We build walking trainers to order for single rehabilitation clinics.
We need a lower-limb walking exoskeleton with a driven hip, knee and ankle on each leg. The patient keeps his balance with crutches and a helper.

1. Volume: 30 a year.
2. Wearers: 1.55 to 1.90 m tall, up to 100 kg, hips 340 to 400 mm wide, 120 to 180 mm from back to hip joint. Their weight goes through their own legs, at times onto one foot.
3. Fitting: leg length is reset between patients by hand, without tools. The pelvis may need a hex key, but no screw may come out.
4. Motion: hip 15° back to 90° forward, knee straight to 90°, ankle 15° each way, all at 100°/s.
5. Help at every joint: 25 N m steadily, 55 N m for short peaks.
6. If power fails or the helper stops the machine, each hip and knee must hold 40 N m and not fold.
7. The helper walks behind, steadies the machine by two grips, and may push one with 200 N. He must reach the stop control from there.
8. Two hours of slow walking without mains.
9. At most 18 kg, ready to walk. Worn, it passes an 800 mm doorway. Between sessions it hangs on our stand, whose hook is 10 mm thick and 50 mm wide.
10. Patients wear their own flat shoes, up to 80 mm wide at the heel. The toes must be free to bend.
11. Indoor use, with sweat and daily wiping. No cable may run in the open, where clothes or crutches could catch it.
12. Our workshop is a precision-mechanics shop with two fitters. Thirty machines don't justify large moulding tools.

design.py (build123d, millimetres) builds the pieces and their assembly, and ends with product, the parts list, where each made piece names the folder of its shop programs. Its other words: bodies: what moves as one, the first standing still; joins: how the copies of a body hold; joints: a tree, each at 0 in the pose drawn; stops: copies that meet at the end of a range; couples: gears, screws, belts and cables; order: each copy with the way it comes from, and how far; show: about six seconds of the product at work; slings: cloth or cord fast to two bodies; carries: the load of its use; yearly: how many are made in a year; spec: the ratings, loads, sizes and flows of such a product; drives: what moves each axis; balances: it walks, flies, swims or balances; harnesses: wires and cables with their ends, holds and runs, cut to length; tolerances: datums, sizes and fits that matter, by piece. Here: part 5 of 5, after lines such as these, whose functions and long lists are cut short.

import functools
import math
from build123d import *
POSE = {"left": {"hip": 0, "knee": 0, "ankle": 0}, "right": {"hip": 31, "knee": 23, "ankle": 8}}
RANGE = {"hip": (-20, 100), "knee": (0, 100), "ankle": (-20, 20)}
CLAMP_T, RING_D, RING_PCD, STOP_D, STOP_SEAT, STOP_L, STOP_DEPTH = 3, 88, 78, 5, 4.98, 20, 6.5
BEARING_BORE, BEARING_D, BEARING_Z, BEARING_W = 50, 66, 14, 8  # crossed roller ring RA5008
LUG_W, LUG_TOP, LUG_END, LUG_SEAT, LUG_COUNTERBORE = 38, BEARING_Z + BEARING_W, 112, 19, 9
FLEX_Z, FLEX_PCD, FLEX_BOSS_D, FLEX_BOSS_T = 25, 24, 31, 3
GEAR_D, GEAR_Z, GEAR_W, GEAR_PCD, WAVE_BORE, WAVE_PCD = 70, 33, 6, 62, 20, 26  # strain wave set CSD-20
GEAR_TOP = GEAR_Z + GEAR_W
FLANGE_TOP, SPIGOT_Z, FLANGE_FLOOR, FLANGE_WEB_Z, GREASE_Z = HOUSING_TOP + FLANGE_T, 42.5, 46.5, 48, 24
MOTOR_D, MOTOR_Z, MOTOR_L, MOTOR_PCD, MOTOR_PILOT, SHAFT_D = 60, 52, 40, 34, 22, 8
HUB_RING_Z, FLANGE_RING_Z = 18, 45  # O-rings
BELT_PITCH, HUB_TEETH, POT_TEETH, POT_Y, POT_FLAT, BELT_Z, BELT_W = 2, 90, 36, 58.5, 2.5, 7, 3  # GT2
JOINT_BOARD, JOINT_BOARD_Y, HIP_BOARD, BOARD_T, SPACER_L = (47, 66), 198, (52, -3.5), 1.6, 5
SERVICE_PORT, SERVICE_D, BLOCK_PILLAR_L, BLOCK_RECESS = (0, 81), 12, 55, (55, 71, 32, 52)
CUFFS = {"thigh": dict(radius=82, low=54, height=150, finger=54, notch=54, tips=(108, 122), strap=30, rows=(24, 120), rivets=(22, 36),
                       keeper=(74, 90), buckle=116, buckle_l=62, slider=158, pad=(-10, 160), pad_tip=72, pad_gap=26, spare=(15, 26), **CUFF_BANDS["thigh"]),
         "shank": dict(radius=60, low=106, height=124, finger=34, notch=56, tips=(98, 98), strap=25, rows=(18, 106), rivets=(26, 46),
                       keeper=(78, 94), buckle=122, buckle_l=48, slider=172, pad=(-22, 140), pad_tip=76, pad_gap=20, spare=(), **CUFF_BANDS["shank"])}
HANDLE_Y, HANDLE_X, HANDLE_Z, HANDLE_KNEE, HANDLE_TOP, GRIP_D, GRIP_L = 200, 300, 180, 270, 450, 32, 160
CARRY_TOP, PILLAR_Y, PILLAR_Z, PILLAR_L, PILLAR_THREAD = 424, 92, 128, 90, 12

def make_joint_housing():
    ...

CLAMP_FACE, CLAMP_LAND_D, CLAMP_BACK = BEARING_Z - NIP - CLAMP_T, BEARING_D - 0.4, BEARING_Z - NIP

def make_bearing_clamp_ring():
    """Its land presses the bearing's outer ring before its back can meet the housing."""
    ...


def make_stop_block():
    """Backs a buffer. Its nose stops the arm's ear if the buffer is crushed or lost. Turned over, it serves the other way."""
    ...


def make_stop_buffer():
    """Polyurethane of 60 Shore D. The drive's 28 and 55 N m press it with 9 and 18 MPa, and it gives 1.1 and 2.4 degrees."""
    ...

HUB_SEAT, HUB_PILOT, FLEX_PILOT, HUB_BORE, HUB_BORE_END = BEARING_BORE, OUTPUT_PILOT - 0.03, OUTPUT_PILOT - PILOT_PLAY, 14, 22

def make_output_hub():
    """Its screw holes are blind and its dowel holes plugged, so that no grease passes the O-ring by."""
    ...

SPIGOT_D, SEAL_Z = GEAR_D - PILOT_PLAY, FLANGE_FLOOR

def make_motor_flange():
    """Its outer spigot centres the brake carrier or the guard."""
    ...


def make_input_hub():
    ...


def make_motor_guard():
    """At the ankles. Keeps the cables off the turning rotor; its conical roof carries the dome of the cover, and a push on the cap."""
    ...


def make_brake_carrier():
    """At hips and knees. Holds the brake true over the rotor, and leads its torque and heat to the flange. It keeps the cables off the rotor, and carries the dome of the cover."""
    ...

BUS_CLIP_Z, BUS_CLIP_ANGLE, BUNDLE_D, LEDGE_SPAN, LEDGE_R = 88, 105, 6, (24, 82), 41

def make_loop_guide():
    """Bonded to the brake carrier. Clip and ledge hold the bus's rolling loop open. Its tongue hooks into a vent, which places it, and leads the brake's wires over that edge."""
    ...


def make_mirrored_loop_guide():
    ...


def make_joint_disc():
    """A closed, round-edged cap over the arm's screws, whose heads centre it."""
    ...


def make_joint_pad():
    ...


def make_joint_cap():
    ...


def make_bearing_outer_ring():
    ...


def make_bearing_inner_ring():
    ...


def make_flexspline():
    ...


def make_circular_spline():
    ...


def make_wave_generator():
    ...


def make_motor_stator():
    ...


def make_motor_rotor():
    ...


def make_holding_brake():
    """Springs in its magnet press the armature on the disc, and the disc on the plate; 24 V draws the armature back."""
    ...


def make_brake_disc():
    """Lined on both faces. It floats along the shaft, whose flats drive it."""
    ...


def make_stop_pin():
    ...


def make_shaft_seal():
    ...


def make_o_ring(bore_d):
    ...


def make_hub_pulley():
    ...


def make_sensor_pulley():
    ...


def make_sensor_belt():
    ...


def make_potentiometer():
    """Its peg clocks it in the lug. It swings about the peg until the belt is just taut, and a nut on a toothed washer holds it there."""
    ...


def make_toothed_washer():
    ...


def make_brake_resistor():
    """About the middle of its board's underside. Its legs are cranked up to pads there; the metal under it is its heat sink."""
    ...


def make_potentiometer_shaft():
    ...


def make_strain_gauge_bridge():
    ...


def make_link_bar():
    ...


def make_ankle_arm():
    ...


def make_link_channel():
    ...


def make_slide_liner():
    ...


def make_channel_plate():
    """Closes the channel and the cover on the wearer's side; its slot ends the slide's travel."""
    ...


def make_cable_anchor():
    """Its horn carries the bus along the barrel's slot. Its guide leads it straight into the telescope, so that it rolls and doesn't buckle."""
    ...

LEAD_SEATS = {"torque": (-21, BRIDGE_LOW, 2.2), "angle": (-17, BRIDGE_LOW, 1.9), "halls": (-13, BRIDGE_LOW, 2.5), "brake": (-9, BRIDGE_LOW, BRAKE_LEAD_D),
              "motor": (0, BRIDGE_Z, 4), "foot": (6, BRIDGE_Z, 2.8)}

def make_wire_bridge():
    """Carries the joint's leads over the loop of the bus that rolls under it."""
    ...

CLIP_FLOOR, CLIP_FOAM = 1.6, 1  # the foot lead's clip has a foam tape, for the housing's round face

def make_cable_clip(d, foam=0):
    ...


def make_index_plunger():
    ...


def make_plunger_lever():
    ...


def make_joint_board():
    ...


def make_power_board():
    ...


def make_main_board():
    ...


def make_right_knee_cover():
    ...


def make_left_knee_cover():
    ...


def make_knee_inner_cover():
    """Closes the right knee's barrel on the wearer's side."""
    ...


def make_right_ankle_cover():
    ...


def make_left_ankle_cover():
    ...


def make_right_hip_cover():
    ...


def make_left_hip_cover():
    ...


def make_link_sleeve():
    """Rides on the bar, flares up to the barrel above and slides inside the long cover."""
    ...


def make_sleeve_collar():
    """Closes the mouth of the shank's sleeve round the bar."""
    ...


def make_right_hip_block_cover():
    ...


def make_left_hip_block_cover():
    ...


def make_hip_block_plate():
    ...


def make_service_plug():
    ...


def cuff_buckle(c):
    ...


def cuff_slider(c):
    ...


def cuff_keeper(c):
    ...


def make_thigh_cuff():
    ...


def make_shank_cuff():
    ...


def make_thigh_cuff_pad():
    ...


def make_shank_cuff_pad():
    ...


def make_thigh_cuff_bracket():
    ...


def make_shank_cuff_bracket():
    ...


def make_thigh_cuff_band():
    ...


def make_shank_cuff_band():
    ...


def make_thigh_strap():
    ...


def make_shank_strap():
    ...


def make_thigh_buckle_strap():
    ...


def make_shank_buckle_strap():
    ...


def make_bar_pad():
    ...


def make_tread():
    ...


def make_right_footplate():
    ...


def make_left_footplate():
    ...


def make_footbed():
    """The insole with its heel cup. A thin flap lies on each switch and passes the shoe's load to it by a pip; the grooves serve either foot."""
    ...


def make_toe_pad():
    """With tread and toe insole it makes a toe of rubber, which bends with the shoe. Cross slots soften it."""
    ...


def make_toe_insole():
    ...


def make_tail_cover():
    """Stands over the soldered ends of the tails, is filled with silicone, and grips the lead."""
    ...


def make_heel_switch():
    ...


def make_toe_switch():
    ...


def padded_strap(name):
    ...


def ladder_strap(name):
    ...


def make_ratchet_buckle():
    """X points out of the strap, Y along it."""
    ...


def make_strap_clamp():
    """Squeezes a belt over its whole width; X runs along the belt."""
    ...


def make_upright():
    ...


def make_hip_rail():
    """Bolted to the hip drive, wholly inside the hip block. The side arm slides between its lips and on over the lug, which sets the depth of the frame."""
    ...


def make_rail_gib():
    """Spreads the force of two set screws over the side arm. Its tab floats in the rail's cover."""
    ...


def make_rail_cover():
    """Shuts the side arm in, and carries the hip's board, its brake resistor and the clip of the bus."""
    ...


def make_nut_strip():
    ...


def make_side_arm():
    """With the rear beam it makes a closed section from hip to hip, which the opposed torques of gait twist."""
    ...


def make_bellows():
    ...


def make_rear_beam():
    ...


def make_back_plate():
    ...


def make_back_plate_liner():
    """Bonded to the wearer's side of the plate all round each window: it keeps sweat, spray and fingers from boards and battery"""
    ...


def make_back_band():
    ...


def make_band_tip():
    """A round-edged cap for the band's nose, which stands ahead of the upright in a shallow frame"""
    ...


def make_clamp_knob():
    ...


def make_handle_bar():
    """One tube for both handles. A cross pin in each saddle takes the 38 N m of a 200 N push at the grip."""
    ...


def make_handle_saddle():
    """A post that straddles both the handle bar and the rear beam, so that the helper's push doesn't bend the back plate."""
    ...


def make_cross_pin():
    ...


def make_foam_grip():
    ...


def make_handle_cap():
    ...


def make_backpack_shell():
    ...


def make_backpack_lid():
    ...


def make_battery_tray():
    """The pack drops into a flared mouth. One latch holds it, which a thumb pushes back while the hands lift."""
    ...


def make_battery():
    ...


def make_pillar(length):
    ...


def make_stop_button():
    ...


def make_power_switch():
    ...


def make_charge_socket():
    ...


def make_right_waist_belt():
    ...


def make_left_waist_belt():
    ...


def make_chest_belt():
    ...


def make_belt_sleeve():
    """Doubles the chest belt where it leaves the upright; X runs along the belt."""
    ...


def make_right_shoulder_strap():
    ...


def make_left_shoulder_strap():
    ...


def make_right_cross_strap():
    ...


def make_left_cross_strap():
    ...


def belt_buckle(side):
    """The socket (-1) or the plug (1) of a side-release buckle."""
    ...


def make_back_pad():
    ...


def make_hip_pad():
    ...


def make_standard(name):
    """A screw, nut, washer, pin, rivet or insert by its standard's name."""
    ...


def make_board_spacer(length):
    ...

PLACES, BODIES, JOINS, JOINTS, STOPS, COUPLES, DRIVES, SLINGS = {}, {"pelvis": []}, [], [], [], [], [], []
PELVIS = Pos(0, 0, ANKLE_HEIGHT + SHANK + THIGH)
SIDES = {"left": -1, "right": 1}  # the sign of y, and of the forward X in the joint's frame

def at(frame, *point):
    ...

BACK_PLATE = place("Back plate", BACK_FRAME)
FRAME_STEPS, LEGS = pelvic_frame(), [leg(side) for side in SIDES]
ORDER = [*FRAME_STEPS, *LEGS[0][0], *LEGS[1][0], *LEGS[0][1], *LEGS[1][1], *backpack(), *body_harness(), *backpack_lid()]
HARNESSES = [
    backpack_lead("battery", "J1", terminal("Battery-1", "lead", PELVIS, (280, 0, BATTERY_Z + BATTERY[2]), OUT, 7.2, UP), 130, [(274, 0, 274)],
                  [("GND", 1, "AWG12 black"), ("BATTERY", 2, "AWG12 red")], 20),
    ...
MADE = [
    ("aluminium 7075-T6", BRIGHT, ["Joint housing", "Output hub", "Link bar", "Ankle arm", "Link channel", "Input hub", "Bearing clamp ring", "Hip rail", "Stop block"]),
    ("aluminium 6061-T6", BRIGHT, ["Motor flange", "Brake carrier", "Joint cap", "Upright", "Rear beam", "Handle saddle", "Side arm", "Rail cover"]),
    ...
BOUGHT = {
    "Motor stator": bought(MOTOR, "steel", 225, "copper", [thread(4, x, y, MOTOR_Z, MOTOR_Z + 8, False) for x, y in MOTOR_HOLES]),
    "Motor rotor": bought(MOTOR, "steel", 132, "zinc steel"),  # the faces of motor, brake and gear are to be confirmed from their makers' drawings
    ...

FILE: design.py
STANDARD = {
    "Countersunk screw M3x10, thread lock": "ISO10642 M3x10",
    "Motor screw, thread lock": "ISO10642 M4x12",
    "Spline screw, thread lock": "ISO4762 M3x12",
    "Flexspline screw, thread lock": "ISO4762 M4x10",
    "Output screw, thread lock": "ISO4762 M5x14",
    "Lug screw, thread lock": "ISO4762 M5x12",
    "Hip screw, thread lock": "ISO10642 M5x20",
    "Set screw, thread lock": "ISO4026 M3x6",
    "Brake screw, thread lock": "ISO7380 M2.5x5",
    "Button screw M3x6, nylon patch": "ISO7380 M3x6",
    "Button screw M3x8, thread lock": "ISO7380 M3x8",
    "Button screw M3x10, nylon patch": "ISO7380 M3x10",
    "Button screw M3x12, nylon patch": "ISO7380 M3x12",
    "Button screw M4x8, nylon patch": "ISO7380 M4x8",
    "Button screw M4x10, nylon patch": "ISO7380 M4x10",
    "Button screw M4x12, nylon patch": "ISO7380 M4x12",
    "Backpack screw, nylon patch": "ISO7380 M4x16",
    "Button screw M5x10, thread lock": "ISO7380 M5x10",
    "Button screw M5x12, thread lock": "ISO7380 M5x12",
    "Beam screw, nylon patch": "ISO7380 M6x12",
    "Band screw, nylon patch": "ISO7380 M6x10",
    "Rail screw, nylon patch": "ISO4026 M6x10",
    "Tapping screw 2.9x9.5": "TAPPING 2.9x9.5",
    "Tapping screw 2.9x13": "TAPPING 2.9x13",
    "Tapping screw 2.9x19": "TAPPING 2.9x19",
    "Slide stop pin": "ISO2338 4x8",
    "Dowel 4x12": "ISO2338 4x12",
    "Dowel 4x20": "ISO2338 4x20",
    "Dowel 5x10": "ISO2338 5x10",
    "Strap rivet": "RIVET 4x7",
    "Long strap rivet": "RIVET 4x9",
    "Insert M4": "INSERT M4x6",
    "Clinch nut M3": "CLINCH M3",
    "Washer M3": "ISO7089 M3",
    "Washer M4": "ISO7089 M4",
    "Washer M8": "ISO7089 M8",
    "Panel nut M8": "ISO4035 M8x1",
}


def copies(name, piece=None):
    piece = piece or make_standard(STANDARD[name])
    return [location * piece for location in PLACES[name]]


def stride(left, right, seconds=0.75):
    return {"move": {f"{side} {joint}": angle - POSE[side][joint] for side, angles in zip(SIDES, (left, right)) for joint, angle in zip(RANGE, angles)}, "seconds": seconds}


STANCE, HEEL_STRIKE, PUSH_OFF, SWING = (0, 0, 0), (24, 4, 0), (-14, 16, 8), (32, 62, 14)

if __name__ == "__main__":
    assembly = Compound(children=[
        *copies("Joint housing", make_joint_housing()),  # Joint housing
        *copies("Output hub", make_output_hub()),  # Output hub
        *copies("Link bar", make_link_bar()),  # Link bar
        *copies("Ankle arm", make_ankle_arm()),  # Ankle arm
        *copies("Link channel", make_link_channel()),  # Link channel
        *copies("Input hub", make_input_hub()),  # Input hub
        *copies("Bearing clamp ring", make_bearing_clamp_ring()),  # Bearing clamp ring
        *copies("Stop block", make_stop_block()),  # Stop block
        *copies("Stop buffer", make_stop_buffer()),  # Stop buffer
        *copies("Motor flange", make_motor_flange()),  # Motor flange
        *copies("Brake carrier", make_brake_carrier()),  # Brake carrier
        *copies("Joint disc", make_joint_disc()),  # Joint disc
        *copies("Joint cap", make_joint_cap()),  # Joint cap
        *copies("Upright", make_upright()),  # Upright
        *copies("Rear beam", make_rear_beam()),  # Rear beam
        *copies("Handle saddle", make_handle_saddle()),  # Handle saddle
        *copies("Back plate", make_back_plate()),  # Back plate
        *copies("Back plate liner", make_back_plate_liner()),  # Back plate liner
        *copies("Channel plate", make_channel_plate()),  # Channel plate
        *copies("Hip block plate", make_hip_block_plate()),  # Hip block plate
        *copies("Right footplate", make_right_footplate()),  # Right footplate
        *copies("Left footplate", make_left_footplate()),  # Left footplate
        *copies("Side arm", make_side_arm()),  # Side arm
        *copies("Hip rail", make_hip_rail()),  # Hip rail
        *copies("Rail cover", make_rail_cover()),  # Rail cover
        *copies("Rail gib", make_rail_gib()),  # Rail gib
        *copies("Nut strip", make_nut_strip()),  # Nut strip
        *copies("Strap clamp", make_strap_clamp()),  # Strap clamp
        *copies("Back band", make_back_band()),  # Back band
        *copies("Band tip", make_band_tip()),  # Band tip
        *copies("Handle bar", make_handle_bar()),  # Handle bar
        *copies("Slide liner", make_slide_liner()),  # Slide liner
        *copies("Right knee cover", make_right_knee_cover()),  # Right knee cover
        *copies("Left knee cover", make_left_knee_cover()),  # Left knee cover
        *copies("Right ankle cover", make_right_ankle_cover()),  # Right ankle cover
        *copies("Left ankle cover", make_left_ankle_cover()),  # Left ankle cover
        *copies("Right hip cover", make_right_hip_cover()),  # Right hip cover
        *copies("Left hip cover", make_left_hip_cover()),  # Left hip cover
        *copies("Link sleeve", make_link_sleeve()),  # Link sleeve
        *copies("Sleeve collar", make_sleeve_collar()),  # Sleeve collar
        *copies("Knee inner cover", make_knee_inner_cover()),  # Knee inner cover
        *copies("Right hip block cover", make_right_hip_block_cover()),  # Right hip block cover
        *copies("Left hip block cover", make_left_hip_block_cover()),  # Left hip block cover
        *copies("Backpack shell", make_backpack_shell()),  # Backpack shell
        *copies("Backpack lid", make_backpack_lid()),  # Backpack lid
        *copies("Handle cap", make_handle_cap()),  # Handle cap
        *copies("Motor guard", make_motor_guard()),  # Motor guard
        *copies("Loop guide", make_loop_guide()),  # Loop guide
        *copies("Mirrored loop guide", make_mirrored_loop_guide()),  # Mirrored loop guide
        *copies("Cable anchor", make_cable_anchor()),  # Cable anchor
        *copies("Wire bridge", make_wire_bridge()),  # Wire bridge
        *copies("Thigh cuff bracket", make_thigh_cuff_bracket()),  # Thigh cuff bracket
        *copies("Shank cuff bracket", make_shank_cuff_bracket()),  # Shank cuff bracket
        *copies("Thigh cuff band", make_thigh_cuff_band()),  # Thigh cuff band
        *copies("Shank cuff band", make_shank_cuff_band()),  # Shank cuff band
        *copies("Battery tray", make_battery_tray()),  # Battery tray
        *copies("Footbed", make_footbed()),  # Footbed
        *copies("Tread", make_tread()),  # Tread
        *copies("Toe pad", make_toe_pad()),  # Toe pad
        *copies("Toe insole", make_toe_insole()),  # Toe insole
        *copies("Tail cover", make_tail_cover()),  # Tail cover
        *copies("Thigh cuff", make_thigh_cuff()),  # Thigh cuff
        *copies("Shank cuff", make_shank_cuff()),  # Shank cuff
        *copies("Thigh cuff pad", make_thigh_cuff_pad()),  # Thigh cuff pad
        *copies("Shank cuff pad", make_shank_cuff_pad()),  # Shank cuff pad
        *copies("Joint pad", make_joint_pad()),  # Joint pad
        *copies("Bar pad", make_bar_pad()),  # Bar pad
        *copies("Back pad", make_back_pad()),  # Back pad
        *copies("Hip pad", make_hip_pad()),  # Hip pad
        *copies("Foam grip", make_foam_grip()),  # Foam grip
        *copies("Thigh strap", make_thigh_strap()),  # Thigh strap
        *copies("Shank strap", make_shank_strap()),  # Shank strap
        *copies("Thigh buckle strap", make_thigh_buckle_strap()),  # Thigh buckle strap
        *copies("Shank buckle strap", make_shank_buckle_strap()),  # Shank buckle strap
        *copies("Right waist belt", make_right_waist_belt()),  # Right waist belt
        *copies("Left waist belt", make_left_waist_belt()),  # Left waist belt
        *copies("Chest belt", make_chest_belt()),  # Chest belt
        *copies("Belt sleeve", make_belt_sleeve()),  # Belt sleeve
        *copies("Right shoulder strap", make_right_shoulder_strap()),  # Right shoulder strap
        *copies("Left shoulder strap", make_left_shoulder_strap()),  # Left shoulder strap
        *copies("Right cross strap", make_right_cross_strap()),  # Right cross strap
        *copies("Left cross strap", make_left_cross_strap()),  # Left cross strap
        *copies("Joint board", make_joint_board()),  # Joint board
        *copies("Power board", make_power_board()),  # Power board
        *copies("Main board", make_main_board()),  # Main board
        *copies("Motor stator", make_motor_stator()),  # Motor stator
        *copies("Motor rotor", make_motor_rotor()),  # Motor rotor
        *copies("Holding brake", make_holding_brake()),  # Holding brake
        *copies("Brake disc", make_brake_disc()),  # Brake disc
        *copies("Circular spline", make_circular_spline()),  # Circular spline
        *copies("Flexspline", make_flexspline()),  # Flexspline
        *copies("Wave generator", make_wave_generator()),  # Wave generator
        *copies("Bearing outer ring", make_bearing_outer_ring()),  # Bearing outer ring
        *copies("Bearing inner ring", make_bearing_inner_ring()),  # Bearing inner ring
        *copies("Shaft seal", make_shaft_seal()),  # Shaft seal
        *copies("Hub O-ring", make_o_ring(47.5)),  # Hub O-ring
        *copies("Flange O-ring", make_o_ring(67.5)),  # Flange O-ring
        *copies("Potentiometer", make_potentiometer()),  # Potentiometer
        *copies("Potentiometer shaft", make_potentiometer_shaft()),  # Potentiometer shaft
        *copies("Toothed washer M10", make_toothed_washer()),  # Toothed washer M10
        *copies("Panel nut M10", make_standard("ISO4035 M10x0.75")),  # Panel nut M10
        *copies("Brake resistor", make_brake_resistor()),  # Brake resistor
        *copies("Hub pulley", make_hub_pulley()),  # Hub pulley
        *copies("Sensor pulley", make_sensor_pulley()),  # Sensor pulley
        *copies("Sensor belt", make_sensor_belt()),  # Sensor belt
        *copies("Strain gauge bridge", make_strain_gauge_bridge()),  # Strain gauge bridge
        *copies("Index plunger", make_index_plunger()),  # Index plunger
        *copies("Plunger lever", make_plunger_lever()),  # Plunger lever
        *copies("Service plug", make_service_plug()),  # Service plug
        *copies("Thigh buckle", cuff_buckle(CUFFS["thigh"])),  # Thigh buckle
        *copies("Shank buckle", cuff_buckle(CUFFS["shank"])),  # Shank buckle
        *copies("Thigh strap clip", cuff_slider(CUFFS["thigh"])),  # Thigh strap clip
        *copies("Shank strap clip", cuff_slider(CUFFS["shank"])),  # Shank strap clip
        *copies("Thigh strap keeper", cuff_keeper(CUFFS["thigh"])),  # Thigh strap keeper
        *copies("Shank strap keeper", cuff_keeper(CUFFS["shank"])),  # Shank strap keeper
        *copies("Buckle socket", belt_buckle(-1)),  # Buckle socket
        *copies("Buckle plug", belt_buckle(1)),  # Buckle plug
        *copies("Instep strap", padded_strap("instep")),  # Instep strap
        *copies("Toe strap", padded_strap("toe")),  # Toe strap
        *copies("Instep ladder strap", ladder_strap("instep")),  # Instep ladder strap
        *copies("Toe ladder strap", ladder_strap("toe")),  # Toe ladder strap
        *copies("Ratchet buckle", make_ratchet_buckle()),  # Ratchet buckle
        *copies("Heel switch", make_heel_switch()),  # Heel switch
        *copies("Toe switch", make_toe_switch()),  # Toe switch
        *copies("Bellows", make_bellows()),  # Bellows
        *copies("Clamp knob", make_clamp_knob()),  # Clamp knob
        *copies("Battery", make_battery()),  # Battery
        *copies("Pillar", make_pillar(PILLAR_L)),  # Pillar
        *copies("Block pillar", make_pillar(BLOCK_PILLAR_L)),  # Block pillar
        *copies("Cable clip", make_cable_clip(LEAD_SEATS["foot"][2], CLIP_FOAM)),  # Cable clip
        *copies("Bus clip", make_cable_clip(BUNDLE_D)),  # Bus clip
        *copies("Stop pin", make_stop_pin()),  # Stop pin
        *copies("Cross pin", make_cross_pin()),  # Cross pin
        *copies("Board spacer 5 mm", make_board_spacer(SPACER_L)),  # Board spacer 5 mm
        *copies("Stop button", make_stop_button()),  # Stop button
        *copies("Panel nut M16", make_standard("ISO4035 M16x1")),  # Panel nut M16
        *copies("Power switch", make_power_switch()),  # Power switch
        *copies("Charge socket", make_charge_socket()),  # Charge socket
        *copies("Countersunk screw M3x10, thread lock"),  # Countersunk screw M3x10, thread lock
        *copies("Motor screw, thread lock"),  # Motor screw, thread lock
        *copies("Spline screw, thread lock"),  # Spline screw, thread lock
        *copies("Flexspline screw, thread lock"),  # Flexspline screw, thread lock
        *copies("Output screw, thread lock"),  # Output screw, thread lock
        *copies("Lug screw, thread lock"),  # Lug screw, thread lock
        *copies("Hip screw, thread lock"),  # Hip screw, thread lock
        *copies("Set screw, thread lock"),  # Set screw, thread lock
        *copies("Brake screw, thread lock"),  # Brake screw, thread lock
        *copies("Button screw M3x6, nylon patch"),  # Button screw M3x6, nylon patch
        *copies("Button screw M3x8, thread lock"),  # Button screw M3x8, thread lock
        *copies("Button screw M3x10, nylon patch"),  # Button screw M3x10, nylon patch
        *copies("Button screw M3x12, nylon patch"),  # Button screw M3x12, nylon patch
        *copies("Button screw M4x8, nylon patch"),  # Button screw M4x8, nylon patch
        *copies("Button screw M4x10, nylon patch"),  # Button screw M4x10, nylon patch
        *copies("Button screw M4x12, nylon patch"),  # Button screw M4x12, nylon patch
        *copies("Backpack screw, nylon patch"),  # Backpack screw, nylon patch
        *copies("Button screw M5x10, thread lock"),  # Button screw M5x10, thread lock
        *copies("Button screw M5x12, thread lock"),  # Button screw M5x12, thread lock
        *copies("Beam screw, nylon patch"),  # Beam screw, nylon patch
        *copies("Band screw, nylon patch"),  # Band screw, nylon patch
        *copies("Rail screw, nylon patch"),  # Rail screw, nylon patch
        *copies("Tapping screw 2.9x9.5"),  # Tapping screw 2.9x9.5
        *copies("Tapping screw 2.9x13"),  # Tapping screw 2.9x13
        *copies("Tapping screw 2.9x19"),  # Tapping screw 2.9x19
        *copies("Slide stop pin"),  # Slide stop pin
        *copies("Dowel 4x12"),  # Dowel 4x12
        *copies("Dowel 4x20"),  # Dowel 4x20
        *copies("Dowel 5x10"),  # Dowel 5x10
        *copies("Strap rivet"),  # Strap rivet
        *copies("Long strap rivet"),  # Long strap rivet
        *copies("Insert M4"),  # Insert M4
        *copies("Clinch nut M3"),  # Clinch nut M3
        *copies("Washer M3"),  # Washer M3
        *copies("Washer M4"),  # Washer M4
        *copies("Washer M8"),  # Washer M8
        *copies("Panel nut M8"),  # Panel nut M8
    ])

product = {
    "name": "Lower-limb walking exoskeleton",
    "yearly": 30,
    "pieces": {**{name: {"folder": name.lower().replace(" ", "_"), "material": material, "finish": finish} for material, finish, names in MADE for name in names},
               **BOUGHT, **{name: {"bought": size} for name, size in STANDARD.items()}},
    "bodies": BODIES,
    "joins": JOINS,
    "joints": sorted(JOINTS, key=lambda j: next(k for k, level in enumerate(("pelvis", "hip block", "upper thigh", "lower thigh", "upper shank", "lower shank")) if level in j["on"])),
    "stops": STOPS,
    "slings": SLINGS,
    "couples": COUPLES,
    "drives": DRIVES,
    "balances": True,
    "harnesses": HARNESSES,
    "order": ORDER,
    "tolerances": {"Joint housing": {"general": "ISO 2768-mK", "datums": [[0, POT_Y + 10, BEARING_Z], [BEARING_D / 2, 0, HUB_RING_Z]],
                                     "features": [{"at": [BEARING_D / 2, 0, HUB_RING_Z], "size": "H6", "ra": 0.8},
                                                  {"at": [BEARING_D / 2 - 1, 0, LUG_TOP], "place": 0.03},
                                                  {"at": [GEAR_D / 2, 0, GEAR_TOP], "size": "H6", "position": 0.02, "ra": 0.8}]},
                   "Bearing clamp ring": {"general": "ISO 2768-mK", "datums": [[RING_PCD / 2, 0, CLAMP_BACK]],
                                          "features": [{"at": [BEARING_D / 2 - 1, 0, BEARING_Z], "place": 0.03}]},
                   "Output hub": {"general": "ISO 2768-mK", "datums": [[HUB_SEAT / 2, 0, LUG_TOP - 1]],
                                  "features": [{"at": [HUB_SEAT / 2, 0, LUG_TOP - 1], "size": "h6", "ra": 0.8},
                                               {"at": [FLEX_PILOT / 2, 0, FLEX_Z + 1], "position": 0.02}]},
                   "Motor flange": {"general": "ISO 2768-mK", "datums": [[SPIGOT_D / 2, 0, SPIGOT_Z + 1]],
                                    "features": [{"at": [SPIGOT_D / 2, 0, SPIGOT_Z + 1], "size": "js6"},
                                                 {"at": [MOTOR_PILOT / 2, 0, MOTOR_Z - 1], "size": "H6", "position": 0.02}]},
                   "together": [["Ankle arm", f"{side.title()} footplate"] for side in SIDES]},  # screwed up first, then the reamer goes through both
    "carries": [{"on": ["Left footplate-1"], "newtons": 1000}],  # the wearer stands on one foot; his weight goes through his own leg, and the drives only assist him
    "show": [stride(PUSH_OFF, HEEL_STRIKE), stride(SWING, STANCE), stride(HEEL_STRIKE, PUSH_OFF), stride(STANCE, SWING)] * 2 + [stride(*(POSE[side].values() for side in SIDES))],
    "spec": {"grams": 14000, "volts": 22.2, "watts": 125, "run_hours": 2,
             "loads": [{"on": "Handle bar-1", "newtons": 200, "way": [-1, 0, 0], "at": at(PELVIS, HANDLE_X, -HANDLE_Y, HANDLE_TOP - GRIP_L / 2)},  # the helper's push
                       {"joint": "left knee", "newton_metres": 55}]},
}
